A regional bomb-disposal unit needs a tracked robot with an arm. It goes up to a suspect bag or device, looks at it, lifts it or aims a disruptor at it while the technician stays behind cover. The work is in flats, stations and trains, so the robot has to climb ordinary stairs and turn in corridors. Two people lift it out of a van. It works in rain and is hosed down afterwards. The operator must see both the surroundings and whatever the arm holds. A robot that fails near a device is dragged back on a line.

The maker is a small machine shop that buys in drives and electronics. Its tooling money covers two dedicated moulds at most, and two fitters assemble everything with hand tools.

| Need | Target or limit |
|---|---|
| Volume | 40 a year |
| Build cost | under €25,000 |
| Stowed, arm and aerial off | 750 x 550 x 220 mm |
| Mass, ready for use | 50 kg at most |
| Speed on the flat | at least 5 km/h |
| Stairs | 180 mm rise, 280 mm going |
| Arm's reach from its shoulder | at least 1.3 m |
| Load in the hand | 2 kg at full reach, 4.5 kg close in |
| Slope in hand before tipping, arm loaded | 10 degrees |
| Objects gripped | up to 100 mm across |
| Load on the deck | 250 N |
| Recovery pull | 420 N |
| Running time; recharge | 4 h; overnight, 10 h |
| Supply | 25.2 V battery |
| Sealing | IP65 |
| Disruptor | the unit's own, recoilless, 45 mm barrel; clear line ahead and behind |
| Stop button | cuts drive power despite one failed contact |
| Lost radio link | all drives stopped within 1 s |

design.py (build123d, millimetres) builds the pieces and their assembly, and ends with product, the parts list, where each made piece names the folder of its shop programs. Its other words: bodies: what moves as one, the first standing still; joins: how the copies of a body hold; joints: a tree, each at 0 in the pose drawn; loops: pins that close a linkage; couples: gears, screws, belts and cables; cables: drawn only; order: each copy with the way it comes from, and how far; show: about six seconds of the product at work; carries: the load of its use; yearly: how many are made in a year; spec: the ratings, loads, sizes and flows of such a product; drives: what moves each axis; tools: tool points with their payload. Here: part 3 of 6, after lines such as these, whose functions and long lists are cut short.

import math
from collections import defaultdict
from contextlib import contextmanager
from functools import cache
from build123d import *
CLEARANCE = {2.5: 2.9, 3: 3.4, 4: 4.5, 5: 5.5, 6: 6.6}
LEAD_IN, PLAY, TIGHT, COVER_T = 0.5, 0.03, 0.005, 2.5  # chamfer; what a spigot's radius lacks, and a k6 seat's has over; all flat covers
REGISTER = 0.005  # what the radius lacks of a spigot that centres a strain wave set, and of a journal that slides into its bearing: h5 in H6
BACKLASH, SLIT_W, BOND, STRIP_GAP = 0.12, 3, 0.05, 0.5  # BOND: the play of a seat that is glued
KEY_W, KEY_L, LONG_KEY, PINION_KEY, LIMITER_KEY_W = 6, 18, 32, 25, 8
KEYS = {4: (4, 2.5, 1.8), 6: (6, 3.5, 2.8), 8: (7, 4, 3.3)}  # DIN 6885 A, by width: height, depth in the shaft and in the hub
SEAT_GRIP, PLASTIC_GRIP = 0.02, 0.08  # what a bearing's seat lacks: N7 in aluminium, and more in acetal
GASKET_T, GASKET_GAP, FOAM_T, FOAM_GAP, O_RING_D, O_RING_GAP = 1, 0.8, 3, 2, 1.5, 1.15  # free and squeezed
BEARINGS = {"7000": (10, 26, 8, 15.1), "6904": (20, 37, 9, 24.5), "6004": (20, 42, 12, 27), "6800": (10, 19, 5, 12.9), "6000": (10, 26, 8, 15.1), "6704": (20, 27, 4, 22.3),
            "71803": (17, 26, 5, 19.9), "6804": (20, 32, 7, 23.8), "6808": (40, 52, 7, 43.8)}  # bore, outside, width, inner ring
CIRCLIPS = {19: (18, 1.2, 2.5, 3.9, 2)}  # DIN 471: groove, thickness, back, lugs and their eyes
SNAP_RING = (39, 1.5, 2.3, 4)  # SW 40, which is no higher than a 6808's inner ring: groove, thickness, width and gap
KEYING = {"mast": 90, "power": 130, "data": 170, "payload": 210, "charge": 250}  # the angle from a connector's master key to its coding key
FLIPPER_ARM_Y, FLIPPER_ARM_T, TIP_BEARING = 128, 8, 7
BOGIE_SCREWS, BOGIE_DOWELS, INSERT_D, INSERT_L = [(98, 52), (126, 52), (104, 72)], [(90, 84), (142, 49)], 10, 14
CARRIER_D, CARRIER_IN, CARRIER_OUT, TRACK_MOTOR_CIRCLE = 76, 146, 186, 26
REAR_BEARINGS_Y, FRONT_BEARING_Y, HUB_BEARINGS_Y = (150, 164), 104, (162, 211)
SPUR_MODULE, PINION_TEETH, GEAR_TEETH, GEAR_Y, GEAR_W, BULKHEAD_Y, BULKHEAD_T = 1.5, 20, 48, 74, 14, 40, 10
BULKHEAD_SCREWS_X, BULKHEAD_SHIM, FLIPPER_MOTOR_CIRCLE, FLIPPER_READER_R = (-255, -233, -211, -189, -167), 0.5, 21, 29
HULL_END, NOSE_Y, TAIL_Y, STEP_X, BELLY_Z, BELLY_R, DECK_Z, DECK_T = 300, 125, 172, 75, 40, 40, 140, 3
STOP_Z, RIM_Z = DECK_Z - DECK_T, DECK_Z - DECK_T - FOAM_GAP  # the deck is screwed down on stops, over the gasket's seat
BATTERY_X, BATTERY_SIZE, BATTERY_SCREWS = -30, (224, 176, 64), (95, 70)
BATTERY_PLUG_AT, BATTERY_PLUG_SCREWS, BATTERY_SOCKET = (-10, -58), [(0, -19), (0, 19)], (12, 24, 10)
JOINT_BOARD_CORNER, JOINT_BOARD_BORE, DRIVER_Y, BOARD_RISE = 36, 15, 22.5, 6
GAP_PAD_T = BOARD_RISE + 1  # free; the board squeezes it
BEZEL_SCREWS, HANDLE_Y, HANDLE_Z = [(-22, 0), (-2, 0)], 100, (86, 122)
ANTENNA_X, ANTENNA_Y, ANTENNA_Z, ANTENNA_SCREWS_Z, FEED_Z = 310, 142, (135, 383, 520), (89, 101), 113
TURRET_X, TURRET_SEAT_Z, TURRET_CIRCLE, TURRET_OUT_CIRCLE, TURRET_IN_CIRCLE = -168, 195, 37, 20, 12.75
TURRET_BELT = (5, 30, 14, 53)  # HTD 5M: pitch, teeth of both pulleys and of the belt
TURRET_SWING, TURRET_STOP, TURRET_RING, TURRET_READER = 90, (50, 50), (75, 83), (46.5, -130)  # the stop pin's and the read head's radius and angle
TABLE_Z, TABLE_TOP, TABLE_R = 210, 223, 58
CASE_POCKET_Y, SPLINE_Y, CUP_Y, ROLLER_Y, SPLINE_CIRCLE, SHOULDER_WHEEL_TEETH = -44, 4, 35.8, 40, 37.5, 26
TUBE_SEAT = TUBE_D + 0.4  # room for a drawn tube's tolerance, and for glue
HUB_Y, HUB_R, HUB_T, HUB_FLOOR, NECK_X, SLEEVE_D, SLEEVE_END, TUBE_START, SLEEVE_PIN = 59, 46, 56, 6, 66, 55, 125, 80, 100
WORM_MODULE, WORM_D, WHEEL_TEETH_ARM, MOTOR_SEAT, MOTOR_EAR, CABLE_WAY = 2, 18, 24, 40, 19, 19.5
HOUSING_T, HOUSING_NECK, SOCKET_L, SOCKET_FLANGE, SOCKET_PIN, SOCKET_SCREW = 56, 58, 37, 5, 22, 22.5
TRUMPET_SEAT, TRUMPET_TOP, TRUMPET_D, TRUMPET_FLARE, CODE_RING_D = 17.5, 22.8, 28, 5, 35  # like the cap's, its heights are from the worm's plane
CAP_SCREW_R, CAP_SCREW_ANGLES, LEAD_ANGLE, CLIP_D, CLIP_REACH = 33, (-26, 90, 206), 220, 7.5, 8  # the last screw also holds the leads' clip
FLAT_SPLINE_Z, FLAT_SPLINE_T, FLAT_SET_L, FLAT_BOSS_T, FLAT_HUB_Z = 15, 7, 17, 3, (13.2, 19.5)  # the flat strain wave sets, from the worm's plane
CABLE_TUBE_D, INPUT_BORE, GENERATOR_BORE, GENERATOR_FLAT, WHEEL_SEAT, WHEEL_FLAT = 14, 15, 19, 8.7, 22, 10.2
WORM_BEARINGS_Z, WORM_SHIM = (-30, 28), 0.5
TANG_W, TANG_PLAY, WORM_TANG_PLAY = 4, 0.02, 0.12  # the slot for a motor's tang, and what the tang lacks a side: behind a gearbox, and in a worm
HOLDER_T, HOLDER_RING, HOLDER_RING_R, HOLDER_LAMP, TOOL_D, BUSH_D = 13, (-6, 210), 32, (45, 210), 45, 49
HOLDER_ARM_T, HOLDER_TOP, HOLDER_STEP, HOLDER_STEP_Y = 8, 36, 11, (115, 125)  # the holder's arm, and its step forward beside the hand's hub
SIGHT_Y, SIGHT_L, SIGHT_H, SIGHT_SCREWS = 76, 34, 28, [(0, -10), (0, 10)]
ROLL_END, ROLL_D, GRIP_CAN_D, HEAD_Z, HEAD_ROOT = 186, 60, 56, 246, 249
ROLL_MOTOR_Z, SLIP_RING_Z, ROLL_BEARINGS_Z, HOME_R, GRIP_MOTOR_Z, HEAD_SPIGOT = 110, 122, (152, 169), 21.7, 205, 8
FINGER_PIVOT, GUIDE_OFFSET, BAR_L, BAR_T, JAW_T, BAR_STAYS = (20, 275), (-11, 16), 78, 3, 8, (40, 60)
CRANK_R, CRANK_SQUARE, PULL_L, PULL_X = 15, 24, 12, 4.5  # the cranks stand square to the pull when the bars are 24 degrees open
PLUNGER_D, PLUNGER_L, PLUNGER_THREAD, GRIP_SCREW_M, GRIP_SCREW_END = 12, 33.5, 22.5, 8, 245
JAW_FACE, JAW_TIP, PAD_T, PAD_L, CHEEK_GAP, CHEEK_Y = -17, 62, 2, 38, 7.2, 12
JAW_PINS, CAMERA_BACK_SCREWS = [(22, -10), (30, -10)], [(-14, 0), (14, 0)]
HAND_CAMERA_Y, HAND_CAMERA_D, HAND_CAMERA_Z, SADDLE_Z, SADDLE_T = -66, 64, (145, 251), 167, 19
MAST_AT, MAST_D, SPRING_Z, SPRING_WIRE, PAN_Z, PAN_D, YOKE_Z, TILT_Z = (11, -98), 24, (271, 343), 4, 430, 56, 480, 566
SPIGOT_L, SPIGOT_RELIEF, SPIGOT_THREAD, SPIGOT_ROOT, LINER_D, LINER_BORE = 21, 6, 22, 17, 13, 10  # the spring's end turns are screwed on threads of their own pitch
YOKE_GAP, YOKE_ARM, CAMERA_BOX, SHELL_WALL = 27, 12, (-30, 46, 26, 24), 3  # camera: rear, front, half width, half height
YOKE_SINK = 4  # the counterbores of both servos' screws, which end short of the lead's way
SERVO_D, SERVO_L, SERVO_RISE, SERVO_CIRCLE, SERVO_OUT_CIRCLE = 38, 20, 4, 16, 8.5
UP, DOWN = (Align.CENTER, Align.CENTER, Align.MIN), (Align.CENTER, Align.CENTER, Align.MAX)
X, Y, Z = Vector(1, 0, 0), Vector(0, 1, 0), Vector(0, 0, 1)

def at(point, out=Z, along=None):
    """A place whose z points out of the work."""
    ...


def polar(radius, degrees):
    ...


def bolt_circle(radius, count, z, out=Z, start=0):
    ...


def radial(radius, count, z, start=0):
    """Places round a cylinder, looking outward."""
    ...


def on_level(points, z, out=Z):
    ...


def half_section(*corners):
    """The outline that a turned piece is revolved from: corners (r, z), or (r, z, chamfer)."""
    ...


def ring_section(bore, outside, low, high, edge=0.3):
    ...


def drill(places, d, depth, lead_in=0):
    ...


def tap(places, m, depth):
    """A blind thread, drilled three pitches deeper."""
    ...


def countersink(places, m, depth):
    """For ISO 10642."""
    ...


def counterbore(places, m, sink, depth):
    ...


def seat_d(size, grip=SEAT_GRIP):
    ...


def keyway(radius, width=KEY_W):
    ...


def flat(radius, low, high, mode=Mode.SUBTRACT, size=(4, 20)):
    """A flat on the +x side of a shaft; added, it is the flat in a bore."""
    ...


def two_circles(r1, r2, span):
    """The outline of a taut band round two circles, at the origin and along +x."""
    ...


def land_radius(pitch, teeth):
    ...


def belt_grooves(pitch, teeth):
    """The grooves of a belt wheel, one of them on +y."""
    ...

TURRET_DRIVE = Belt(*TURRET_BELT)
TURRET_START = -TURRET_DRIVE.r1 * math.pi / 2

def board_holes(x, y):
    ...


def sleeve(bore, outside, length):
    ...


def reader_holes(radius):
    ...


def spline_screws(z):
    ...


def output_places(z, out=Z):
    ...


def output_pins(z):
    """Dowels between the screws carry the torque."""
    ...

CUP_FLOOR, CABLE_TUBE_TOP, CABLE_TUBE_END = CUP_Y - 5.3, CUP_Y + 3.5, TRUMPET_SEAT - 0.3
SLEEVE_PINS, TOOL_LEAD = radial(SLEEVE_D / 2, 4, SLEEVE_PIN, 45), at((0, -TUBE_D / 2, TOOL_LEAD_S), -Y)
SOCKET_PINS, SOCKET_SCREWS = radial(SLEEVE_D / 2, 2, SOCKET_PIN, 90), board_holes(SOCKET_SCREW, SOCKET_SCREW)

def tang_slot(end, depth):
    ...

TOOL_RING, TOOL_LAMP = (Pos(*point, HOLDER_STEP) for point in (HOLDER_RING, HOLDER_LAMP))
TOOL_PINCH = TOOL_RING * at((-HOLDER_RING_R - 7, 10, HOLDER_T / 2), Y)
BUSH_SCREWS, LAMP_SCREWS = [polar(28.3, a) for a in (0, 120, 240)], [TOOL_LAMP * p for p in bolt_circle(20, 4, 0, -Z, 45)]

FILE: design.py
def make_tool_holder():
    """Bolted to the forearm's socket, along z; x is up. It clamps a recoilless disruptor so far outboard that its shot passes the open hand, and its counter-charge
    the elbow and, with the turret straight, the antenna. It also carries a lamp and a sight."""
    (x, y), lug, (near, far), top = HOLDER_RING, TOOL_PINCH.position.X, HOLDER_STEP_Y, HOLDER_STEP + HOLDER_T
    with BuildSketch() as outline:
        Circle(SLEEVE_D / 2 + 3.5)
        RectangleRounded(HOUSING_T, HOUSING_T, 5)
        Polygon((-22, 20), (22, 20), (HOLDER_TOP, SIGHT_Y - 19), (HOLDER_TOP, SIGHT_Y + 19), (x + HOLDER_RING_R, far), (x + HOLDER_RING_R, y), (-22, y), align=None)
        with Locations(HOLDER_RING):
            Circle(HOLDER_RING_R)
        with Locations(HOLDER_LAMP):
            Circle(25)
        with Locations((lug + 5, y)):
            Rectangle(22, 20)
    with BuildPart() as holder:
        extrude(Face(outline.face().outer_wire().offset_2d(5.5).offset_2d(-5.5)), top, dir=Z)
        with Locations((0, near, HOLDER_ARM_T)):
            Box(200, 200, top, align=(Align.CENTER, Align.MAX, Align.MIN), mode=Mode.SUBTRACT)
        with Locations((0, far, 0)):
            Box(200, 200, HOLDER_STEP, align=(Align.CENTER, Align.MIN, Align.MIN), mode=Mode.SUBTRACT)
        drill([at((0, 0, 0), -Z)], SLEEVE_D + 0.3, HOLDER_ARM_T, LEAD_IN)
        drill(on_level(SOCKET_SCREWS, HOLDER_ARM_T), CLEARANCE[4], HOLDER_ARM_T)
        drill([TOOL_RING * at((0, 0, 0), -Z)], BUSH_D, HOLDER_T, LEAD_IN)
        drill([TOOL_LAMP * at((0, 0, HOLDER_T))], 30, HOLDER_T, LEAD_IN)
        with BuildSketch() as window:
            Polygon((-10, 38), (14, 38), (HOLDER_TOP - 13, SIGHT_Y - 16), (HOLDER_TOP - 13, SIGHT_Y + 16), (16, near - 6), (-10, near - 6), align=None)
            fillet(window.vertices(), 6)
        extrude(amount=HOLDER_ARM_T, mode=Mode.SUBTRACT)
        with Locations((lug + 5, y, HOLDER_STEP)):
            Box(30, SLIT_W, HOLDER_T, align=UP, mode=Mode.SUBTRACT)
        drill([TOOL_PINCH], 5, 20)
        drill([TOOL_PINCH], CLEARANCE[5], 10)
        tap([TOOL_RING * p for p in on_level(BUSH_SCREWS, 0, -Z)], 3, 7)
        tap(LAMP_SCREWS, 2.5, 5)
        tap([at((HOLDER_TOP, SIGHT_Y + y, HOLDER_ARM_T / 2), X) for _, y in SIGHT_SCREWS], 3, 7)
    return holder.part


def tool_bush_section():
    r = BUSH_D / 2 - PLAY
    return half_section((TOOL_D / 2, -2, 0.5), (HOLDER_RING_R - 0.5, -2, 0.5), (HOLDER_RING_R - 0.5, 0), (r, 0), (r, HOLDER_T, LEAD_IN), (TOOL_D / 2, HOLDER_T, 0.5))


def make_tool_bush():
    """Slit, so that the holder's screw closes it on the barrel."""
    with BuildPart() as bush:
        revolve(tool_bush_section(), Axis.Z)
        with Locations((-TOOL_D / 2, 0, 0)):
            Box(TOOL_D, SLIT_W, 3 * HOLDER_T, mode=Mode.SUBTRACT)
        drill(on_level(BUSH_SCREWS, 0), CLEARANCE[3], 2)
    return bush.part


# ---------------------------------------------------------------- hand
ROLL_LOCK_Z, HEAD_LOCK_Z, ROLL_O_RING_Z = (ROLL_BEARINGS_Z[0] + 7 + ROLL_BEARINGS_Z[1]) / 2, HEAD_Z - HEAD_SPIGOT / 2, ROLL_MOTOR_Z + 2
CAN_FLOOR, ROLL_SEAL_Z = SLIP_RING_Z + 15, ROLL_END - 8
CLIP_ROOM = 25.2  # the radius of the room behind the bearings, in which the circlip turns
HOME_SWITCH, HOME_MAGNET = at((0, -HOME_R, CAN_FLOOR + 2.5)), at((0, -20 - TIGHT, CAN_FLOOR + 1.6), -Y)


def make_roll_housing():
    """Its spigot is pinned in the hub by screws, on an O-ring, and comes out with the motor."""
    seat, spigot, r, groove = seat_d("6808") / 2, TUBE_SEAT / 2 - PLAY, ROLL_D / 2 - PLAY, TUBE_SEAT / 2 - O_RING_GAP
    low, high, step = ROLL_O_RING_Z - 1.1, ROLL_O_RING_Z + 1.1, SLIP_RING_Z + 14
    with BuildPart() as housing:
        revolve(half_section((23.3, TUBE_START + 0.5, 0.3), (spigot, TUBE_START + 0.5, LEAD_IN), (spigot, low), (groove, low), (groove, high), (spigot, high), (spigot, SLEEVE_END), (r, SLEEVE_END, 1), (r, ROLL_END, 1),
                             (27.5, ROLL_END, LEAD_IN), (27.5, ROLL_SEAL_Z), (seat, ROLL_SEAL_Z, LEAD_IN), (seat, ROLL_BEARINGS_Z[0]), (CLIP_ROOM, ROLL_BEARINGS_Z[0]), (CLIP_ROOM, step), (17, step, LEAD_IN),
                             (17, SLIP_RING_Z), (13, SLIP_RING_Z), (13, ROLL_MOTOR_Z, LEAD_IN), (23.3, ROLL_MOTOR_Z)), Axis.Z)
        drill(SLEEVE_PINS, 4.1, 6)
        drill(radial(ROLL_D / 2, 3, ROLL_LOCK_Z, 90), CLEARANCE[3], 6)
        tap(on_level([(s * MOTOR_EAR, 0) for s in (-1, 1)], ROLL_MOTOR_Z, -Z), 3, 7)
        drill([at((0, 17.3, ROLL_MOTOR_Z), -Z)], 11, SLIP_RING_Z - ROLL_MOTOR_Z)  # it opens into the bore: the slip ring's lead is laid in with its plugs on
        drill([HOME_SWITCH], 3 + BOND, HOME_SWITCH.position.Z - ROLL_MOTOR_Z)
    return housing.part


def make_roll_spacer():
    with BuildPart() as ring:
        revolve(ring_section(44.5, BEARINGS["6808"][1] - 0.06, ROLL_BEARINGS_Z[0] + 7, ROLL_BEARINGS_Z[1]), Axis.Z)
        drill(radial(26, 3, ROLL_LOCK_Z, 90), 3, 5)
    return ring.part


def make_gripper_can():
    """The roll joint's shaft, with the grip motor inside it."""
    (groove, t, *_), low, high, tail, seat = SNAP_RING, ROLL_BEARINGS_Z[0], ROLL_BEARINGS_Z[1] + 7, ROLL_MOTOR_Z + 4, 20 + TIGHT
    with BuildPart() as can:
        revolve(half_section((0, tail), (6, tail, LEAD_IN), (6, CAN_FLOOR), (seat, CAN_FLOOR, 0.3), (seat, low - t - 0.1), (groove / 2, low - t - 0.1), (groove / 2, low), (seat, low), (seat, high),
                             (21.9, high), (21.9, high + 1), (22.5, ROLL_SEAL_Z), (22.5, ROLL_END + 1), (GRIP_CAN_D / 2, ROLL_END + 1, 1), (GRIP_CAN_D / 2, HEAD_Z, 0.3), (25, HEAD_Z, LEAD_IN),
                             (25, ROLL_END + 4), (16.5, ROLL_END + 4, LEAD_IN), (16.5, CAN_FLOOR + 3), (0, CAN_FLOOR + 3)), Axis.Z)
        drill(radial(GRIP_CAN_D / 2, 4, HEAD_LOCK_Z, 45), CLEARANCE[3], 4)
        tang_slot(at((0, 0, tail), -Z, X), 7)
        drill([at((0, 11.3, CAN_FLOOR), -Z)], 10, 3)  # the slip ring's lead passes with its plugs on, and they are stowed behind the motor
        drill([HOME_MAGNET], 2 + BOND, 1.2)
    return can.part


def finger_pivots(side):
    """Drive bar's and guide link's, as (x, z)."""
    x, z = FINGER_PIVOT
    return (side * x, z), (side * (x + GUIDE_OFFSET[0]), z + GUIDE_OFFSET[1])


GRIP_BEARINGS_Z, GRIP_THREAD_Z, HEAD_TIP = (GRIP_MOTOR_Z + 4, GRIP_MOTOR_Z + 11), GRIP_MOTOR_Z + 18, FINGER_PIVOT[1] + GUIDE_OFFSET[1] + 6


def head_section(top):
    """Motor's face, the screw's two bearings and the plunger's seal, which all go in from behind."""
    seat, stop, spigot = seat_d("71803", SEAT_GRIP / 2) / 2, GRIP_BEARINGS_Z[1] + 5, HEAD_Z - HEAD_SPIGOT  # a thin ring takes half the grip
    return half_section((seat, GRIP_MOTOR_Z, LEAD_IN), (22.5, GRIP_MOTOR_Z, 0.5), (22.5, GRIP_MOTOR_Z + 10), (16, GRIP_MOTOR_Z + 10), (16, spigot), (25 - PLAY, spigot, LEAD_IN), (25 - PLAY, HEAD_Z),
                        (GRIP_CAN_D / 2, HEAD_Z, 0.3), (GRIP_CAN_D / 2, top), (PLUNGER_D / 2 + 0.05, top), (PLUNGER_D / 2 + 0.05, HEAD_Z), (11, HEAD_Z), (11, stop, 0.3), (seat, stop))

def make_gripper_head():
    with BuildPart() as head:
        revolve(head_section(HEAD_ROOT), Axis.Z)
        for s in (-1, 1):
            with BuildSketch(Plane.XZ.offset(s * CHEEK_GAP)):
                Polygon((-25, HEAD_ROOT), (25, HEAD_ROOT), (25, HEAD_TIP - 16), (13, HEAD_TIP), (-13, HEAD_TIP), (-25, HEAD_TIP - 16), align=None)
            extrude(amount=s * (CHEEK_Y - CHEEK_GAP))
        drill([at((x, CHEEK_Y, z), Y) for s in (-1, 1) for x, z in finger_pivots(s)], 4 + BOND, 2 * CHEEK_Y)
        tap(radial(25, 4, HEAD_LOCK_Z, 45), 3, 6)
        tap(on_level([(s * MOTOR_EAR, 0) for s in (-1, 1)], GRIP_MOTOR_Z, -Z), 3, 7)
    return head.part


def make_grip_screw():
    """M8: its 1.3 N m pull the plunger with 1400 N, and it locks itself.."""
    (low, high), seat, r = GRIP_BEARINGS_Z, 8.5 + TIGHT, GRIP_SCREW_M / 2
    with BuildPart() as screw:
        revolve(half_section((0, low), (seat, low, LEAD_IN), (seat, low + 5), (9.9, low + 5), (9.9, high), (seat, high), (seat, high + 5, LEAD_IN), (r, high + 5), (r, GRIP_SCREW_END, 0.8), (0, GRIP_SCREW_END)), Axis.Z)
        tang_slot(at((0, 0, low), -Z, X), 7)
    return screw.part


def make_plunger():
    """The screw's nut. It slides through the head's seal, and its fork between the cheeks."""
    r, fork = PLUNGER_D / 2, -7.5
    with BuildPart() as plunger:
        revolve(half_section((0, -PLUNGER_L), (r, -PLUNGER_L, 1), (r, fork), (11, fork, 0.5), (11, 4.5, 1.5), (0, 4.5)), Axis.Z)
        Box(30, 2 * CHEEK_GAP - 0.2, 100, mode=Mode.INTERSECT)
        with Locations((0, 0, -4.5)):
            Box(30, JAW_T + 0.2, 10, align=UP, mode=Mode.SUBTRACT)
        drill([at((s * PULL_X, CHEEK_GAP, 0), Y) for s in (-1, 1)], 4 + BOND, 2 * CHEEK_GAP)
        tap([at((0, 0, -PLUNGER_L), -Z)], GRIP_SCREW_M, PLUNGER_THREAD)
    return plunger.part


def make_pull_link():
    with BuildPart() as link:
        extrude(two_circles(4.2, 4.2, PULL_L), JAW_T / 2, both=True)
        drill(on_level([(0, 0), (PULL_L, 0)], JAW_T / 2), 4.05, JAW_T)
    return link.part


CRANK_ANGLE = -90 - CRANK_SQUARE
CRANK_PIN = polar(CRANK_R, CRANK_ANGLE)


def make_drive_bar():
    """A bell crank: x runs to the jaw, and the short arm inward to the plunger."""
    with BuildPart() as bar:
        with BuildSketch() as outline:
            add(two_circles(6.5, 4.5, BAR_L))
            add(Rot(0, 0, CRANK_ANGLE) * two_circles(6.5, 4.5, CRANK_R))
            fillet([v for v in outline.vertices() if 2 < v.X < 10 and v.Y < -5], 2)
        extrude(amount=BAR_T)
        drill(on_level([(0, 0), CRANK_PIN, (BAR_L, 0)], BAR_T), 4 + BOND, BAR_T)
        drill(on_level([(x, 0) for x in BAR_STAYS], BAR_T), 3 + BOND, BAR_T)
    return bar.part


def make_guide_link():
    with BuildPart() as link:
        extrude(two_circles(4.2, 4.2, BAR_L), BAR_T, dir=Z)
        drill(on_level([(0, 0), (BAR_L, 0)], BAR_T), 4 + BOND, BAR_T)
    return link.part


def make_jaw():
    """From the drive bar's pin: x forward, y outward."""
    with BuildPart() as jaw:
        with BuildSketch() as outline:
            Polygon((-6, -4), (11, JAW_FACE), (JAW_TIP, JAW_FACE), (JAW_TIP, JAW_FACE + 3), (8, 6), (-6, 6), align=None)
            fillet([v for v in outline.vertices() if v.X < 20], 4)
        extrude(amount=JAW_T / 2, both=True)
        drill(on_level([(0, 0), GUIDE_OFFSET[::-1]], JAW_T / 2), 4.05, JAW_T)
        drill(on_level(JAW_PINS, JAW_T / 2), 3 + BOND, JAW_T)
    return jaw.part


def make_jaw_pad():
    with BuildPart() as pad:
        Box(PAD_L, JAW_T, PAD_T, align=UP)
    return pad.part


SADDLE_SCREWS_Z = (SADDLE_Z + 5, SADDLE_Z + SADDLE_T - 5)
SADDLE_LOCKS = radial(ROLL_D / 2 + 4, 2, SADDLE_Z + SADDLE_T / 2)


def make_camera_saddle():
    with BuildSketch() as outline:
        Circle(ROLL_D / 2 + 4)
        with Locations((0, HAND_CAMERA_Y / 2)):
            Rectangle(34, 24)
    with BuildPart() as saddle:
        with BuildSketch(Plane.XY.offset(SADDLE_Z)):
            add(Face(outline.face().outer_wire().offset_2d(5.5).offset_2d(-5.5)))
            with Locations((0, HAND_CAMERA_Y)):
                Circle(HAND_CAMERA_D / 2, mode=Mode.SUBTRACT)
        extrude(amount=SADDLE_T)
        drill([at((0, 0, SADDLE_Z + SADDLE_T))], ROLL_D, SADDLE_T, LEAD_IN)
        drill(SADDLE_LOCKS, 4, 6)
        for z in SADDLE_SCREWS_Z:
            drill([at((0, ROLL_D / 2 + 4, z), Y)], 8, 6)  # the screw's way
            drill([at((0, 0.3 - ROLL_D / 2, z), Y)], CLEARANCE[3], 6, 2.26)
    return saddle.part


CAMERA_TUBE_SCREW = at((0, -HAND_CAMERA_D / 2, HAND_CAMERA_Z[1] - 10), -Y)


def make_camera_tube():
    """z as in the hand."""
    (rear, front), r = HAND_CAMERA_Z, HAND_CAMERA_D / 2
    with BuildPart() as tube:
        revolve(half_section((26, rear, 0.3), (r, rear, 0.3), (r, front, 2), (24, front, 0.5), (24, front - 4), (21, front - 4), (21, front - 7), (26, front - 7)), Axis.Z)
        tap(bolt_circle(29, 6, rear, -Z), 2.5, 7)
        drill([at((0, r, z), Y) for z in SADDLE_SCREWS_Z], 3, 7)
        drill([CAMERA_TUBE_SCREW], 2.5, 7)
    return tube.part


def make_camera_back():
    with BuildPart() as cap:
        Cylinder(HAND_CAMERA_D / 2 + 0.5, COVER_T, align=UP)
        drill(bolt_circle(29, 6, COVER_T), CLEARANCE[2.5], COVER_T)
        drill([at((0, 0, COVER_T))], 12, COVER_T)  # M12 x 1
        drill(on_level(CAMERA_BACK_SCREWS, COVER_T), 2.5, COVER_T)
    return cap.part


# ---------------------------------------------------------------- mast; z as in the robot
MAST_LEAD_Z, MAST_BORE = 258, 18


def spring_spigot(shoulder, way):
    """From the shoulder that the spring is screwed against, over relief and thread, to the mouth of the liner's seat."""
    root, relief, end = SPIGOT_ROOT / 2, shoulder + way * SPIGOT_RELIEF, shoulder + way * SPIGOT_L
    return [(MAST_D / 2, shoulder, 0.3), (root, shoulder), (root, relief), (SPIGOT_THREAD / 2, relief), (SPIGOT_THREAD / 2, end, 2), (LINER_D / 2, end, LEAD_IN)]


def make_mast_stub():
    with BuildPart() as stub:
        revolve(half_section((0, TABLE_TOP), (MAST_D / 2, TABLE_TOP, LEAD_IN), *spring_spigot(SPRING_Z[0], 1), (LINER_D / 2, SPRING_Z[0]), (5.5, SPRING_Z[0]), (5.5, MAST_LEAD_Z - 8), (0, MAST_LEAD_Z - 8)), Axis.Z)
        drill([at((MAST_D / 2, 0, MAST_LEAD_Z), X)], 6, 9)
    return stub.part


def make_mast_tube():
    with BuildPart() as tube:
        revolve(half_section(*spring_spigot(SPRING_Z[1], -1), (LINER_D / 2, SPRING_Z[1] + 6), (MAST_BORE / 2, SPRING_Z[1] + 6), (MAST_BORE / 2, PAN_Z + 14, 0.5), (MAST_D / 2, PAN_Z + 14, LEAD_IN)), Axis.Z)
    return tube.part


PAN_BOX, PAN_BOX_SCREWS = ((-8, 54), (-30, -9), (PAN_Z + 12, YOKE_Z - 1)), [(-3, PAN_Z + 17), (49, YOKE_Z - 6)]
PAN_END_SCREW = at((PAN_BOX[0][1], -17, PAN_Z + 32), X)
PAN_SERVO_Z, PAN_O_RING_Z = YOKE_Z - SERVO_RISE - SERVO_L, YOKE_Z - SERVO_RISE - 2


def make_pan_housing():
    (x0, x1), (y0, y1), (z0, z1) = PAN_BOX
    with BuildPart() as housing:
        revolve(half_section((0, PAN_Z), (PAN_D / 2, PAN_Z, 3), (PAN_D / 2, YOKE_Z - 1, 0.5), (0, YOKE_Z - 1)), Axis.Z)
        with BuildSketch(Plane.XZ.offset(-y0)):
            with Locations(((x0 + x1) / 2, (z0 + z1) / 2)):
                RectangleRounded(x1 - x0, z1 - z0, 3)
        extrude(amount=y0 - y1)
        with BuildSketch(Plane.XZ.offset(-y0)):
            with Locations(((x0 + x1) / 2 + 7, (z0 + z1) / 2 - 3)):
                RectangleRounded(42, 25, 2)
        extrude(amount=y0 - y1 + SHELL_WALL, mode=Mode.SUBTRACT)
        drill([at((0, 0, YOKE_Z))], SERVO_D + 0.6, YOKE_Z - PAN_SERVO_Z)
        drill([at((0, 0, PAN_O_RING_Z + 1.1))], SERVO_D + 2 * O_RING_GAP, 2.2)  # an O-ring seals the servo in its bore
        drill([at((0, 0, YOKE_Z))], 20, YOKE_Z - PAN_Z - 14)
        drill([at((0, 0, PAN_Z), -Z)], MAST_D + 0.2, 14, LEAD_IN)
        drill([at((14, -16, PAN_Z + 21), Vector(14, -16, 0))], 7, 16)
        drill(bolt_circle(SERVO_CIRCLE, 4, PAN_Z, -Z), CLEARANCE[3], 30)
        drill(bolt_circle(SERVO_CIRCLE, 4, PAN_Z, -Z), 6, PAN_SERVO_Z - PAN_Z - 20)
        drill([*(at((x, y0, z), -Y) for x, z in PAN_BOX_SCREWS), PAN_END_SCREW], 2.3, 9)
    return housing.part


def make_pan_lid():
    (x0, x1), _, (z0, z1) = PAN_BOX
    with BuildPart() as lid:
        with BuildSketch():
            with Locations(((x0 + x1) / 2, (z0 + z1) / 2)):
                RectangleRounded(x1 - x0, z1 - z0, 3)
        extrude(amount=COVER_T)
        drill(on_level(PAN_BOX_SCREWS, COVER_T), 3.2, COVER_T)
    return lid.part


YOKE_FLOOR, YOKE_OUT, YOKE_CHANNEL_Y = YOKE_Z + 30, YOKE_GAP + YOKE_ARM, -YOKE_GAP - 5
YOKE_WAY = [(0, 0, YOKE_Z - 2), (0, 0, YOKE_FLOOR - 7), (0, YOKE_CHANNEL_Y, YOKE_FLOOR - 7), (0, YOKE_CHANNEL_Y, TILT_Z), (0, -YOKE_GAP + 8, TILT_Z)]


def make_yoke():
    with BuildPart() as yoke:
        revolve(ring_section(0, 50, YOKE_Z, YOKE_FLOOR - 10, 1), Axis.Z)
        with BuildSketch(Plane.XZ):
            with Locations((0, (YOKE_FLOOR - 12 + TILT_Z + 22) / 2)):
                RectangleRounded(62, TILT_Z + 22 - YOKE_FLOOR + 12, 5)
        extrude(amount=YOKE_OUT, both=True)
        with Locations((0, 0, YOKE_FLOOR)):
            Box(100, 2 * YOKE_GAP, 100, align=UP, mode=Mode.SUBTRACT)
        with Locations(*((x, y, TILT_Z - 4) for x in (-19, 19) for y in (-YOKE_GAP, YOKE_GAP))):  # pockets
            Box(16, 2 * (YOKE_ARM - SHELL_WALL), 44, mode=Mode.SUBTRACT)
        with BuildLine() as way:
            FilletPolyline(*YOKE_WAY, radius=9)
        with BuildSketch(Plane(YOKE_WAY[0])):
            Circle(3)
        sweep(path=way.line, mode=Mode.SUBTRACT)
        counterbore(bolt_circle(SERVO_OUT_CIRCLE, 4, YOKE_FLOOR, start=45), 3, YOKE_SINK, 30)
        counterbore([at((0, -YOKE_OUT, TILT_Z), -Y, X) * p for p in bolt_circle(SERVO_OUT_CIRCLE, 4, 0, start=45)], 3, YOKE_SINK, YOKE_ARM)
        drill([at((0, YOKE_OUT, TILT_Z), Y)], 6.1, YOKE_ARM)
    return yoke.part


def camera_side(inset=0):
    rear, front, _, high = CAMERA_BOX
    with BuildSketch() as side:
        with Locations(((rear + front) / 2, 0)):
            RectangleRounded(front - rear - 2 * inset, 2 * (high - inset), 4 - inset)
    return side.sketch


CAMERA_LID_SCREWS = [(CAMERA_BOX[0] + 5, s * (CAMERA_BOX[3] - 5)) for s in (-1, 1)] + [(CAMERA_BOX[1] - 5, CAMERA_BOX[3] - 5)]


def make_camera_shell():
    """From the tilt axis, which is y; it looks along x."""
    rear, front, wide, high = CAMERA_BOX
    with BuildPart() as shell:
        extrude(Plane.XZ.offset(wide) * camera_side(), 2 * wide - COVER_T, dir=Y)
        with BuildSketch(Plane.XZ.offset(wide)):  # visor and sill
            Polygon((front - 6, high), (front - 6, high - 3), (front + 14, high - 3), (front + 14, high), align=None)
            Polygon((front - 6, -high), (front + 2, -high), (front + 2, 3 - high), (front - 6, 3 - high), align=None)
        extrude(amount=COVER_T - 2 * wide)
        with BuildSketch(Plane.XZ.offset(wide - SHELL_WALL)):
            add(camera_side(SHELL_WALL))
            with Locations(*CAMERA_LID_SCREWS):
                Circle(4, mode=Mode.SUBTRACT)
        extrude(amount=-2 * wide, mode=Mode.SUBTRACT)
        side = at((0, -wide, 0), -Y, X)
        drill([side], 25, SHELL_WALL)
        countersink([side * p for p in bolt_circle(SERVO_CIRCLE, 4, 0)], 3, SHELL_WALL)
        drill([at((x, wide - COVER_T, z), Y) for x, z in CAMERA_LID_SCREWS], 4.6, 9.5)  # for threaded inserts
        drill([at((front, 0, -3), X)], 26, SHELL_WALL)
    return shell.part


def make_camera_lid():
    with BuildPart() as lid:
        extrude(camera_side(), COVER_T, dir=Z)
        countersink(on_level(CAMERA_LID_SCREWS, 0, -Z), 3, COVER_T)
        with Locations((0, 0, COVER_T)):  # the pivot's hole is blind
            Cylinder(6, 7, align=UP)
        drill([at((0, 0, 0), -Z)], 6.2, 7.4)
    return lid.part


# ---------------------------------------------------------------- bought parts
def turned(*corners):
    with BuildPart() as part:
        revolve(half_section(*corners), Axis.Z)
    return part.part


def socket_screw(head, m, length, key, depth):
    """head: its outline, from the axis down to the shank."""
    with BuildPart() as screw:
        revolve(half_section(*head, (m / 2, -length, 0.12 * m), (0, -length)), Axis.Z)
        with BuildSketch(Plane.XY.offset(head[0][1])):
            RegularPolygon(key / 2, 6, major_radius=False)
        extrude(amount=-depth, mode=Mode.SUBTRACT)
    return screw.part


def make_cap_screw(m, length):
    r, key = {2.5: (2.25, 2), 3: (2.75, 2.5), 4: (3.5, 3), 5: (4.25, 4), 6: (5, 5)}[m]
    return socket_screw([(0, m), (r, m, 0.1 * m), (r, 0), (m / 2, 0)], m, length, key, 0.55 * m)


def make_button_screw(m, length):
    r, h = 0.95 * m if m < 6 else 5.25, 0.55 * m
    return socket_screw([(0, h), (0.42 * r, h), (0.9 * r, 0.4 * h), (r, 0.15 * h), (r, 0), (m / 2, 0)], m, length, 0.6 * m, 0.6 * h)


def make_countersunk_screw(m, length):
    return socket_screw([(0, 0), (1.12 * m, 0), (m / 2, -0.62 * m)], m, length, 0.6 * m, 0.4 * m)


def make_set_screw(m, length):
    return socket_screw([(0, 0), (m / 2, 0)], m, length, m / 2, 0.45 * m)


def make_tapping_screw():
    return turned((0, 2.4), (1.8, 2.4), (2.75, 1.3), (2.75, 0), (1.45, 0), (1.45, -7.2), (0.3, -9.5), (0, -9.5))


def make_washer(m):
    return turned(*{5: [(2.65, 0), (5, 0), (5, 1), (2.65, 1)], 6: [(3.2, 0), (6, 0), (6, 1.6), (3.2, 1.6)]}[m])


def make_nut(m):
    flats, height = {3: (5.5, 2.4), 4: (7, 3.2)}[m]
    with BuildPart() as nut:
        with BuildSketch():
            RegularPolygon(flats / 2, 6, major_radius=False)
        extrude(amount=height)
        revolve(half_section((m / 2, 0), (0.6 * flats, 0, 0.1 * flats), (0.6 * flats, height, 0.1 * flats), (m / 2, height)), Axis.Z, mode=Mode.INTERSECT)
    return nut.part


def make_dowel(d, length):
    return turned((0, 0), (d / 2, 0, 0.1 * d), (d / 2, length, 0.1 * d), (0, length))


def make_key(width, length):
    """It lies along z, on x = 0."""
    with BuildPart() as key:
        with BuildSketch(Plane((0, 0, 0), Z, X)):
            SlotOverall(length, width)
        extrude(amount=KEYS[width][0])
    return key.part


def make_inner_ring(size):
    bore, _, width, shoulder = BEARINGS[size]
    return sleeve(bore, shoulder, width)


def make_outer_ring(size):
    _, outside, width, shoulder = BEARINGS[size]
    return sleeve(shoulder + 0.2, outside, width)


def make_lip_seal(bore, outside):
    r, rim = bore / 2, outside / 2
    return turned((r + 0.8, 7), (rim, 7, 0.4), (rim, 0, 0.5), (rim - 1.5, 0), (rim - 1.5, 5.5), (r + 2, 5.5), (r + 2.2, 1), (r + 0.8, 1), (r, 2), (r, 2.6), (r + 0.8, 4))


def o_ring(bore):
    with BuildPart() as ring:
        Torus((bore + O_RING_D) / 2, O_RING_D / 2)
    return ring.part


def make_carrier_o_ring():
    return o_ring(73)


def make_roll_o_ring():
    return o_ring(48)


def make_pan_o_ring():
    return o_ring(SERVO_D)


def make_bogie_o_ring():
    return o_ring(INSERT_D)


def make_bogie_insert():
    return sleeve(6, INSERT_D, INSERT_L)


def make_bonded_seal_ring():
    return turned((3.45, 0), (4.5, 0), (4.5, 1), (3.45, 1))


def make_bonded_seal_lip():
    return turned((2.85, 0.3), (3, -0.15), (3.15, -0.15), (3.44, 0), (3.44, 1), (3.15, 1.15), (3, 1.15), (2.85, 0.7))


def make_worm_shim():
    """It bears on a 26 mm bearing's outer ring alone."""
    return turned((11, 0), (12.95, 0), (12.95, WORM_SHIM), (11, WORM_SHIM))


def make_circlip(shaft):
    """As it sits in its groove, with the lugs toward -x."""
    groove, t, back, lug, eye = CIRCLIPS[shaft]
    eye_r = (groove + lug) / 2
    with BuildPart() as clip:
        with BuildSketch():
            Circle(groove / 2 + lug)
            Rectangle(shaft, 6 * eye, align=(Align.MAX, Align.CENTER), mode=Mode.INTERSECT)
            with Locations((back / 4, 0)):
                Circle(groove / 2 + 0.75 * back)
            Circle(groove / 2, mode=Mode.SUBTRACT)
            Rectangle(shaft, 2 * eye, align=(Align.MAX, Align.CENTER), mode=Mode.SUBTRACT)
            with Locations(*((-math.sqrt(eye_r ** 2 - (2 * eye) ** 2), s * 2 * eye) for s in (-1, 1))):
                Circle(eye / 2, mode=Mode.SUBTRACT)
        extrude(amount=t)
    return clip.part


def make_snap_ring():
    """A circlip without lugs, as it sits in its groove, with the gap toward -x."""
    groove, t, width, gap = SNAP_RING
    with BuildPart() as ring:
        with BuildSketch():
            Circle(groove / 2 + width)
            Circle(groove / 2, mode=Mode.SUBTRACT)
            Rectangle(groove, gap, align=(Align.MAX, Align.CENTER), mode=Mode.SUBTRACT)
        extrude(amount=t)
    return ring.part


def make_lead_clip():
    """Its screw stands on z, and the leads pass along y."""
    with BuildPart() as clip:
        with BuildSketch(Plane.XZ):
            with Locations((-3.5, 0)):
                Rectangle(CLIP_REACH + 3.5, 2, align=(Align.MIN, Align.MIN))
            with Locations((CLIP_REACH, CLIP_D / 2 + 1)):
                Circle(CLIP_D / 2 + 1)
                Circle(CLIP_D / 2, mode=Mode.SUBTRACT)
        extrude(amount=3, both=True)
        drill([at((0, 0, 2))], 3.2, 2)
    return clip.part


def make_board_spacer(length):
    return sleeve(3.2, 6, length)


def make_shim_ring():
    return sleeve(20.1, 23.8, HUB_BEARINGS_Y[0] - FLIPPER_ARM_Y - LONG_KEY)


def make_bulkhead_bush():
    return sleeve(40.1, 44.06, BULKHEAD_T)


def make_encoder_ring():
    return sleeve(40 + BOND, 48, 4)


def make_small_encoder_ring():
    return sleeve(TRUMPET_D + BOND, CODE_RING_D, 4)


def make_turret_encoder_ring():
    return sleeve(TURRET_RING[0] + BOND, TURRET_RING[1], 4)


def make_home_switch():
    return turned((0, -12), (1.5, -12), (1.5, 0, 0.2), (0, 0))


def make_home_magnet():
    return turned((0, 0), (1, 0), (1, 1), (0, 1))


def make_standoff():
    with BuildPart() as standoff:
        with BuildSketch():
            RegularPolygon(2.75, 6, major_radius=False)
        extrude(amount=BOARD_RISE)
        Cylinder(1.5, 6, align=DOWN)
        drill([at((0, 0, BOARD_RISE))], 3, 5)
    return standoff.part


def make_gap_pad():
    with BuildPart() as pad:
        Box(24, 8, GAP_PAD_T, align=UP)
    return pad.part


def make_read_head():
    with BuildPart() as head:
        Box(20, 9, 4, align=UP)
        drill(on_level(reader_holes(0), 4), 2.7, 4)
    return head.part


# A motor's mounting face is z = 0, with its body along +z.
ARM_MOTORS = {"Shoulder": 108, "Elbow": 100, "Wrist": 80, "Roll": 72, "Grip": 52}  # length


def make_arm_motor(which):
    length = ARM_MOTORS[which]
    with BuildPart() as case:
        revolve(half_section((10.5, -3.5), (12.98, -3.5, 0.3), (12.98, 0), (16, 0), (16, 0.36 * length), (15, 0.36 * length), (15, 0.36 * length + 2), (16, 0.36 * length + 2), (16, length - 9, 0.5),
                             (13, length - 9), (13, length, 1), (0, length), (0, 10), (4.05, 10), (4.05, 0), (10.5, 0)), Axis.Z)
        with BuildSketch():
            Circle(22.3)
            Rectangle(50, 31, mode=Mode.INTERSECT)
            Circle(12, mode=Mode.SUBTRACT)
        extrude(amount=4)
        drill(on_level([(s * MOTOR_EAR, 0) for s in (-1, 1)], 4), 3.2, 4)
    return case.part


def tanged_shaft(play):
    with BuildPart() as shaft:
        revolve(ring_section(0, 8, -10.5, 9.9), Axis.Z)
        with Locations(*((0, s * (TANG_W / 2 - play + 2), -1) for s in (-1, 1))):
            Box(10, 4, 10, align=DOWN, mode=Mode.SUBTRACT)
    return shaft.part


def make_worm_motor_shaft():
    """Its tang floats in the worm's slot, for the worm runs in bearings of its own."""
    return tanged_shaft(WORM_TANG_PLAY)


def make_gear_motor_shaft():
    return tanged_shaft(TANG_PLAY)


def make_track_motor():
    """Gearbox, finned motor, brake and encoder."""
    fins = [(r, 58 + 6 * k + dz) for k in range(8) for r, dz in ((27, 0), (27, 3), (30, 3), (30, 6))]
    with BuildPart() as case:
        revolve(half_section((17, -4), (20.98, -4, 0.5), (20.98, 0), (30, 0, 0.5), (30, 58), *fins, (25, 106), (25, 124, 1), (17, 124), (17, 134, 1), (0, 134), (0, 25), (14.05, 25), (14.05, 2), (13.05, 2), (13.05, 0), (17, 0)), Axis.Z)
        drill(bolt_circle(TRACK_MOTOR_CIRCLE, 4, 0, -Z, 45), 5, 12)
    return case.part


def make_track_motor_output():
    with BuildPart() as shaft:
        revolve(half_section((9, 0, 0.5), (13, 0), (13, 2.05), (14, 2.05), (14, 24.9), (0, 24.9), (0, 21), (9, 21)), Axis.Z)
        with Locations((6, 0, 0)):
            Box(11.6, KEY_W, 21, align=UP, mode=Mode.SUBTRACT)
    return shaft.part


def make_flipper_motor():
    with BuildPart() as case:
        revolve(half_section((6.05, -3), (14, -3, 0.5), (14, 0), (26, 0, 0.5), (26, 62, 0.5), (22, 62), (22, 66), (24, 66), (24, 108, 0.5), (22, 108), (22, 124, 1), (15, 124), (15, 132, 1), (0, 132), (0, 15), (6.05, 15)), Axis.Z)
        drill(bolt_circle(FLIPPER_MOTOR_CIRCLE, 4, 0, -Z, 45), 5, 12)
    return case.part


PINION_KEY_Z = BULKHEAD_Y - GEAR_Y + 5.5


def make_flipper_motor_shaft():
    with BuildPart() as shaft:
        revolve(ring_section(0, 12, -42, 14.9, 0.5), Axis.Z)
        with BuildSketch(Plane((3.5, 0, PINION_KEY_Z), Z, X)):
            SlotOverall(PINION_KEY, 4)
        extrude(amount=4, mode=Mode.SUBTRACT)
    return shaft.part


def make_limiter_hub():
    with BuildPart() as hub:
        revolve(half_section((12.52, -39, 1), (20, -39, 0.5), (20, -14), (29, -14, 0.5), (29, -GEAR_W / 2), (20, -GEAR_W / 2), (20, 23, 0.5), (12.52, 23, 0.5)), Axis.Z)
        keyway(12.5, LIMITER_KEY_W)
        drill([at((0, 20, -18.5), Y)], 5, 8)
    return hub.part


def make_limiter_nut():
    """Pressure plate, disc spring and adjusting nut."""
    with BuildPart() as nut:
        revolve(half_section((20, GEAR_W / 2), (29, GEAR_W / 2), (29, 12), (27, 12), (27, 13.5), (22, 15.5), (22, 16), (27, 16), (27, 22, 0.5), (20, 22)), Axis.Z)
        with Locations((0, 0, 16)), PolarLocations(27, 4):
            Box(5, 6, 6, align=UP, mode=Mode.SUBTRACT)
    return nut.part


def make_turret_reducer_housing():
    with BuildPart() as case:
        revolve(half_section((12.45, -28.5), (32, -28.5, 0.8), (32, 0), (42, 0), (42, 7), (32, 7), (32, 17, 0.5), (27.05, 17), (27.05, 2), (12.45, 2)), Axis.Z)
        drill(bolt_circle(TURRET_CIRCLE, 12, 7), 3.5, 7)
    return case.part


def make_turret_reducer_output():
    with BuildPart() as disc:
        revolve(ring_section(24.1, 54, 2.1, 20, 0.5), Axis.Z)
        drill(bolt_circle(TURRET_OUT_CIRCLE, 12, 20), 3, 7)
    return disc.part


def make_turret_reducer_input():
    with BuildPart() as shaft:
        revolve(half_section((9.5, -35.5), (16, -35.5, 0.3), (16, -28.6), (12, -28.6), (12, 19), (9.5, 19)), Axis.Z)
        drill(bolt_circle(TURRET_IN_CIRCLE, 6, -35.5, -Z), 3, 6)
    return shaft.part


def make_turret_motor():
    with BuildPart() as case:
        revolve(half_section((3.05, -2), (8, -2), (8, 0), (21, 0, 0.5), (21, 26, 1), (17, 26), (17, 37, 1), (0, 37), (0, 10), (3.05, 10)), Axis.Z)
        drill(bolt_circle(16, 4, 0, -Z, 45), 3, 7)
    return case.part


def make_turret_motor_shaft():
    return turned((0, -13), (3, -13, 0.3), (3, 9.9), (0, 9.9))


def make_motor_pulley():
    pitch, _, teeth, _ = TURRET_BELT
    with BuildPart() as pulley:
        Cylinder(land_radius(pitch, teeth), 8.4, align=UP)
        extrude(belt_grooves(pitch, teeth), 8.4, mode=Mode.SUBTRACT)
        with Locations((0, 0, -0.4), (0, 0, 8.8)):
            Cylinder(13, 0.8)
        Hole(3 + BOND / 2)
    return pulley.part


def make_turret_belt():
    with BuildPart() as belt:
        extrude(TURRET_DRIVE.outline(1.7), 8, dir=Z)
        extrude(TURRET_DRIVE.inside(TURRET_START), 8, dir=Z, mode=Mode.SUBTRACT)
    return belt.part


def make_circular_spline():
    with BuildPart() as ring:
        revolve(ring_section(63.6, 85, SPLINE_Y, SPLINE_Y + 10, 0.5), Axis.Z)
        drill(spline_screws(SPLINE_Y + 10), CLEARANCE[4], 10)
    return ring.part


def make_flexspline():
    with BuildPart() as cup:
        revolve(half_section((10, CUP_Y), (20, CUP_Y), (20, CUP_Y - 0.4), (31.2, CUP_Y - 0.4, 2.6), (31.2, SPLINE_Y + 11), (31.75, SPLINE_Y + 10), (31.75, SPLINE_Y), (30.3, SPLINE_Y),
                             (30.3, CUP_Y - 1.2, 2.2), (20, CUP_Y - 1.2), (20, CUP_FLOOR), (10, CUP_FLOOR)), Axis.Z)
        drill(output_places(CUP_Y), CLEARANCE[4], 6)
        drill(output_pins(CUP_Y), 4 + BOND, 6)
    return cup.part


def make_wave_generator():
    bore, low, high = GENERATOR_BORE / 2, SPLINE_Y - 5.2, SPLINE_Y + 10
    with BuildPart() as plug:
        revolve(half_section((bore, low), (12.5, low), (12.5, SPLINE_Y + 0.3), (24, SPLINE_Y + 0.3), (24, SPLINE_Y + 4), (28, SPLINE_Y + 4), (28, SPLINE_Y + 0.3), (30.25, SPLINE_Y + 0.3),
                             (30.25, high), (bore, high)), Axis.Z)
        flat(GENERATOR_FLAT + 0.02, SPLINE_Y - 2.9, high, Mode.ADD, (2, 9))
    return plug.part


def make_flat_circular_spline():
    with BuildPart() as ring:
        revolve(ring_section(63.6, 85 - 2 * REGISTER, FLAT_SPLINE_Z, FLAT_SPLINE_Z + FLAT_SPLINE_T, 0.5), Axis.Z)
        drill(spline_screws(FLAT_SPLINE_Z + FLAT_SPLINE_T), CLEARANCE[3], FLAT_SPLINE_T)
    return ring.part


def make_flat_flexspline():
    lip, teeth, face = FLAT_SPLINE_Z + 0.5, FLAT_SPLINE_Z + FLAT_SPLINE_T, FLAT_SPLINE_Z + FLAT_SET_L
    with BuildPart() as cup:
        revolve(half_section((10, face), (20, face), (20, face - 0.4), (31.2, face - 0.4, 2.6), (31.2, teeth + 1), (31.75, teeth), (31.75, lip), (30.3, lip),
                             (30.3, face - 1.2, 2.2), (20, face - 1.2), (20, face - FLAT_BOSS_T), (10, face - FLAT_BOSS_T)), Axis.Z)
        drill(output_places(face), CLEARANCE[4], FLAT_BOSS_T)
        drill(output_pins(face), 4 + BOND, FLAT_BOSS_T)
    return cup.part


def make_flat_wave_generator():
    bore, (low, high), lip = GENERATOR_BORE / 2, FLAT_HUB_Z, FLAT_SPLINE_Z + 0.5
    with BuildPart() as plug:
        revolve(half_section((bore, low), (11.8, low), (11.8, lip), (30.25, lip), (30.25, lip + 6), (23, lip + 6), (23, high), (bore, high)), Axis.Z)
        flat(GENERATOR_FLAT + 0.02, low + 1.1, high, Mode.ADD, (2, 9))
    return plug.part


def make_roller_bearing_inner():
    return turned((20, 0, 0.3), (25.5, 0), (25.5, 2.5), (28, 5), (25.5, 7.5), (25.5, 10), (20, 10, 0.3))


def make_roller_bearing_outer():
    return turned((25.6, 0), (32.5, 0, 0.3), (32.5, 10, 0.3), (25.6, 10), (25.6, 7.5), (28.1, 5), (25.6, 2.5))


def make_slip_ring_stator():
    return sleeve(20.1, 34 - BOND, 14)


def make_slip_ring_rotor():
    return sleeve(12 + BOND, 20, 14)


def make_servo_case():
    """Its output looks along +z, from z = 0."""
    with BuildPart() as case:
        revolve(half_section((4.5, -SERVO_L), (SERVO_D / 2, -SERVO_L, 0.5), (SERVO_D / 2, 0, 0.5), (12.05, 0), (12.05, -6), (4.5, -6)), Axis.Z)
        drill([*bolt_circle(SERVO_CIRCLE, 4, 0), *bolt_circle(SERVO_CIRCLE, 4, -SERVO_L, -Z)], 3, 7)
    return case.part


def make_servo_output():
    with BuildPart() as horn:
        revolve(ring_section(9, 24, -5.9, SERVO_RISE), Axis.Z)
        drill(bolt_circle(SERVO_OUT_CIRCLE, 4, SERVO_RISE, start=45), 3, 7)
    return horn.part


SPRING_ENDS = [at((0, 0, 0), -Z), at((0, 0, SPRING_Z[1] - SPRING_Z[0]))]


def make_mast_spring():
    """Close wound; it lets the mast give way."""
    coils = round((SPRING_Z[1] - SPRING_Z[0]) / SPRING_WIRE)
    with BuildPart() as spring:
        with BuildSketch(Plane.XZ):
            with Locations(*((MAST_D / 2, SPRING_WIRE * (k + 0.5)) for k in range(coils))):
                RectangleRounded(SPRING_WIRE, SPRING_WIRE, 1.6)
        revolve(axis=Axis.Z)
        drill(SPRING_ENDS, SPIGOT_THREAD, SPIGOT_L)
    return spring.part


def make_mast_liner():
    """Bonded into both spigots, it keeps the lead's way shut however the coils open."""
    return sleeve(LINER_BORE, LINER_D - BOND, SPRING_Z[1] - SPRING_Z[0])


def make_battery():
    with BuildPart() as pack:
        Box(*BATTERY_SIZE, align=UP)
        fillet(pack.edges().filter_by(Axis.Z), 10)
        chamfer(pack.edges().group_by(Axis.Z)[-1], 3)
        drill(on_level(board_holes(*BATTERY_SCREWS), 0, -Z), 4, 8)
        with Locations((BATTERY_PLUG_AT[0] - BATTERY_X, BATTERY_PLUG_AT[1], BATTERY_SIZE[2])):  # its socket
            Box(*BATTERY_SOCKET, align=DOWN, mode=Mode.SUBTRACT)
    return pack.part


def make_battery_plug():
    """It hangs under the deck, from z = 0; its nose floats, and finds the pack's socket as that rises."""
    reach, (width, length, depth) = STOP_Z - BELLY_Z - COVER_T - BATTERY_SIZE[2], BATTERY_SOCKET
    with BuildPart() as body:
        Box(width - 0.4, length - 0.4, reach + depth - 1, align=DOWN)
        chamfer(body.edges().group_by(Axis.Z)[0], 2)
        Box(width + 4, length + 4, reach - 1, align=DOWN)
        Box(width + 4, 2 * length, 8, align=DOWN)
        drill(on_level(BATTERY_PLUG_SCREWS, 0), 4, 8)
    return body.part


def electronics_case(size, foot, holes, fins):
    with BuildPart() as case:
        Box(*foot, 3, align=UP)
        Box(*size, align=UP)
        with Locations((0, 0, size[2])), GridLocations(1, size[1] / (fins + 1), 1, fins):
            Box(size[0] - 24, 2.5, 2, align=DOWN, mode=Mode.SUBTRACT)
        drill(on_level(holes, 3), CLEARANCE[3], 3)
    return case.part


def make_motor_drive():
    return electronics_case((72, 40, 22), (92, 40), [(-42, 0), (42, 0)], 5)


def make_computer():
    return electronics_case((84, 72, 26), (100, 72), board_holes(46, 30), 9)


def make_radio():
    with BuildPart() as case:
        Box(70, 50, 16, align=UP)
        chamfer(case.edges().group_by(Axis.Z)[-1], 1)
    return case.part


def make_driving_camera():
    return turned((0, -18), (10.95, -18, 0.5), (10.95, 0), (8, 0), (5, -2), (0, -1))


def make_driving_lamp():
    return turned((0, -14), (7.95, -14, 0.5), (7.95, 0), (6.5, 0), (3, -3), (0, -2))


def keyed_insert(m, coding, play=0):
    """The outline of a connector's insert, with its wide master key and the narrow one that codes it."""
    with BuildSketch() as insert:
        Circle(m / 2 - 3 - play)
        for angle, width in ((0, 3), (KEYING[coding], 2)):
            Rectangle(m / 2 - 1.6 - play, width - 2 * play, rotation=angle, align=(Align.MIN, Align.CENTER))
    return insert.sketch


def make_socket(m, flange, height, coding=None):
    """Screwed into its panel, whose face is z = 0."""
    with BuildPart() as body:
        revolve(half_section((0, -10), (m / 2, -10, 0.5), (m / 2, 0), (flange / 2, 0), (flange / 2, height, 0.5), (m / 2, height), (m / 2, height + 8, 0.5), (0, height + 8)), Axis.Z)
        if coding:
            extrude(Pos(0, 0, height + 8) * keyed_insert(m, coding), 7, dir=-Z, mode=Mode.SUBTRACT)
    return body.part

def plug(m, corners, ring, coding=None):
    """Screwed on its socket's nose, from z = 0; ring: radius and height of its fluted coupling ring, which turns on it but is drawn fast"""
    with BuildPart() as body:
        revolve(half_section((0, 8), (m / 2, 8), (m / 2, 0), *corners), Axis.Z)
        with Locations((0, 0, 2)), PolarLocations(ring[0] + 0.6, 12):
            Cylinder(1.4, ring[1] - 4, align=UP, mode=Mode.SUBTRACT)
        if coding:
            extrude(Pos(0, 0, 8) * keyed_insert(m, coding, 0.1), 6.5, dir=-Z)
    return body.part


def make_deck_plug(coding):
    return plug(20, [(17, 0, 1), (17, 16, 1), (14, 16), (14, 24), (16, 24, 0.5), (16, 32, 1), (13, 32), (13, 48), (6, 60), (0, 60)], (17, 16), coding)


def make_small_plug(coding):
    return plug(16, [(11, 0, 1), (11, 14, 1), (9, 14), (9, 27), (5, 36), (0, 36)], (11, 14), coding)


def make_socket_cap():
    return plug(16, [(12, 0, 0.5), (12, 14, 1), (3, 14), (3, 18, 1), (0, 18)], (12, 14))


def make_mast_plug():
    return plug(12, [(7.5, 0, 0.5), (7.5, 12, 0.5), (6, 12), (6, 26), (3.5, 38), (0, 38)], (7.5, 12))


def make_camera_plug():
    """An angled one."""
    with BuildPart() as body:
        revolve(half_section((0, 8), (6, 8), (6, 0), (7.5, 0, 0.5), (7.5, 9, 0.5), (5.5, 9), (5.5, 18, 1.5), (0, 18)), Axis.Z)
        with Locations(at((0, 0, 13), X)):
            Cylinder(3, 22, align=UP)
    return body.part


def make_threaded_insert():
    return sleeve(3, 4.6 - BOND, 9.5)


def make_cable_bush():
    return sleeve(3.4, 6 - BOND, 4)


def make_breather():
    return turned((0, -8), (6, -8, 0.5), (6, 0), (10, 0), (10, 6), (13, 6, 0.5), (13, 24, 2), (0, 24))


def make_antenna_socket():
    """TNC, 7/16-28."""
    return turned((0, -10), (5, -10, 0.5), (5, 0), (8, 0), (8, 2), (5.55, 2), (5.55, 11, 0.5), (0, 11))


def make_lead_gland():
    return turned((1.3, -4), (2, -4), (2, 0), (5, 0), (5, 5, 0.5), (4, 5), (4, 12, 1.5), (1.3, 12))


def make_stop_button():
    return turned((0, -30), (7, -30), (7, -10), (8, -10), (8, 0), (11, 0), (11, 6, 1), (8, 6), (8, 12), (14, 12), (14, 21, 2), (5, 24), (0, 24))


def make_main_switch():
    return turned((0, -30), (7, -30), (7, -10), (8, -10), (8, 0), (9, 0), (9, 1.5, 0.8), (6, 1.5), (6, 1), (0, 1))


def make_module_knob():
    with BuildPart() as knob:
        revolve(half_section((0, -22), (3, -22, 0.5), (3, 0), (9, 0), (9, 26), (7, 26), (7, 32), (16, 34), (16, 44, 2), (0, 45)), Axis.Z)
        with Locations((0, 0, 32)), PolarLocations(17, 12):
            Cylinder(2.2, 14, align=UP, mode=Mode.SUBTRACT)
    return knob.part


def wing_screw(m, length, neck):
    with BuildPart() as screw:
        revolve(half_section((0, -length), (m / 2, -length, 0.5), (m / 2, 0), (m, 0), (0.8 * m, neck + 8), (0, neck + 8)), Axis.Z)
        with BuildSketch(Plane.XZ):
            with Locations((-1.3 * m, neck + 8), (1.3 * m, neck + 8)):
                Circle(0.9 * m)
        extrude(amount=1.2, both=True)
    return screw.part


def make_module_wing_screw():
    return wing_screw(6, 22, 12)


def make_mast_wing_screw():
    return wing_screw(5, 40, 8)


def make_lifting_eye():
    with BuildPart() as eye:
        revolve(half_section((0, -12), (2, -12, 0.4), (2, 0), (5, 0), (4, 3), (0, 3)), Axis.Z)
        with Locations(at((0, 0, 8.5), X)):
            Torus(5.5, 1.6)
    return eye.part


def make_tow_handle():
    """Its legs stand on z = 0, along y."""
    half = (HANDLE_Z[1] - HANDLE_Z[0]) / 2
    with BuildPart() as handle:
        with BuildLine() as path:
            FilletPolyline((0, -half, 0), (0, -half, 28), (0, half, 28), (0, half, 0), radius=14)
        with BuildSketch():
            with Locations((0, -half)):
                Circle(4)
        sweep(path=path.line)
        drill(on_level([(0, -half), (0, half)], 0, -Z), 5, 10)
    return handle.part


def make_antenna():
    foot, step, tip = (z - ANTENNA_Z[0] for z in ANTENNA_Z)
    return turned((0, foot + 11), (5.55, foot + 11), (5.55, foot + 2), (8.5, foot + 2), (8.5, 22, 1), (6.2, 22), (6.2, step - 4), (6.8, step - 4), (6.8, step), (4.5, step + 20), (3, tip, 1), (0, tip))


def make_gripper_camera():
    """With its ring of lamps."""
    return turned((0, 22), (18, 22, 1), (18, 70), (25.9, 70), (25.9, 92, 0.5), (12, 92), (10, 88), (0, 89))


def make_camera_glass():
    """It lies on the tube's shoulder, and is held by an elastic bond: a 1 mm seam of polyurethane sealant round its edge, which follows the nylon as that swells."""
    return turned((0, 0), (23, 0), (23, 3), (0, 3))


def make_mast_camera():
    with BuildPart() as camera:
        with Locations((0, 0, -SHELL_WALL)):
            Box(28, 28, 18, align=DOWN)
        revolve(half_section((0, -4), (12.9, -4), (12.9, 2, 0.5), (10, 2), (8, -1), (0, 0)), Axis.Z)
    return camera.part


def make_video_encoder():
    with BuildPart() as module:
        Box(34, 20, 8, align=UP)
    return module.part


def make_laser_sight():
    with BuildPart() as sight:
        Box(SIGHT_L, 38, SIGHT_H, align=UP)
        chamfer(sight.edges().filter_by(Axis.X), 2)
        counterbore(on_level(SIGHT_SCREWS, SIGHT_H), 3, 4, SIGHT_H)
        drill([at((-SIGHT_L / 2, 0, SIGHT_H / 2), -X)], 10, 3)  # its window looks along the forearm
    return sight.part


def make_aiming_lamp():
    return turned((0, -4), (9, -4), (9, 0), (14.97, 0, 0.5), (14.97, HOLDER_T), (19, HOLDER_T + 6), (19, HOLDER_T + 24, 1), (16, HOLDER_T + 24), (6, HOLDER_T + 16), (0, HOLDER_T + 16))


# ---------------------------------------------------------------- what goes where, in the order of assembly
places, bodies, joins, joints, couples, drives, loops, cables = defaultdict(list), defaultdict(list, hull=[]), [], [], [], [], [], []
benches = [[]]  # the steps of the product, and of each group that is being built aside
TRAVEL = 80


def way(place, direction=Z):
    return (place * Pos(direction)).position - place.position


def numbers(vector):
    return [round(v, 4) + 0 for v in vector]


def put(name, body, place):
    places[name].append(place)
    bodies[body].append(f"{name}-{len(places[name])}")
    return bodies[body][-1]


def step(copies, source=None, travel=TRAVEL, **more):
    benches[-1].append({"put": copies, **({"from": numbers(source), "travel": travel} if source else {}), **more})


def fit(name, body, place, source=1, travel=TRAVEL, to=None, how="press", **more):
    """One piece in a step of its own. source: where it comes from; 1 and -1 are along its z, None is for the first of a group."""
    copy = put(name, body, place)
    step([copy], way(place) * source if isinstance(source, int) else source, travel, **more)
    if to:
        joins.append([copy, to, how])
    return copy


def fit_all(name, body, spots, travel=TRAVEL):
    """Like pieces, each along its own z: one step for each direction."""
    ways = defaultdict(list)
    for spot in spots:
        ways[tuple(numbers(way(spot)))].append(put(name, body, spot))
    for direction, copies in ways.items():
        step(copies, Vector(direction), travel)
    return sum(ways.values(), [])


def screws(kind, m, length, body, frame, spots):
    return fit_all(f"{kind} screw M{m}x{length}", body, [frame * spot for spot in spots], length + 25)
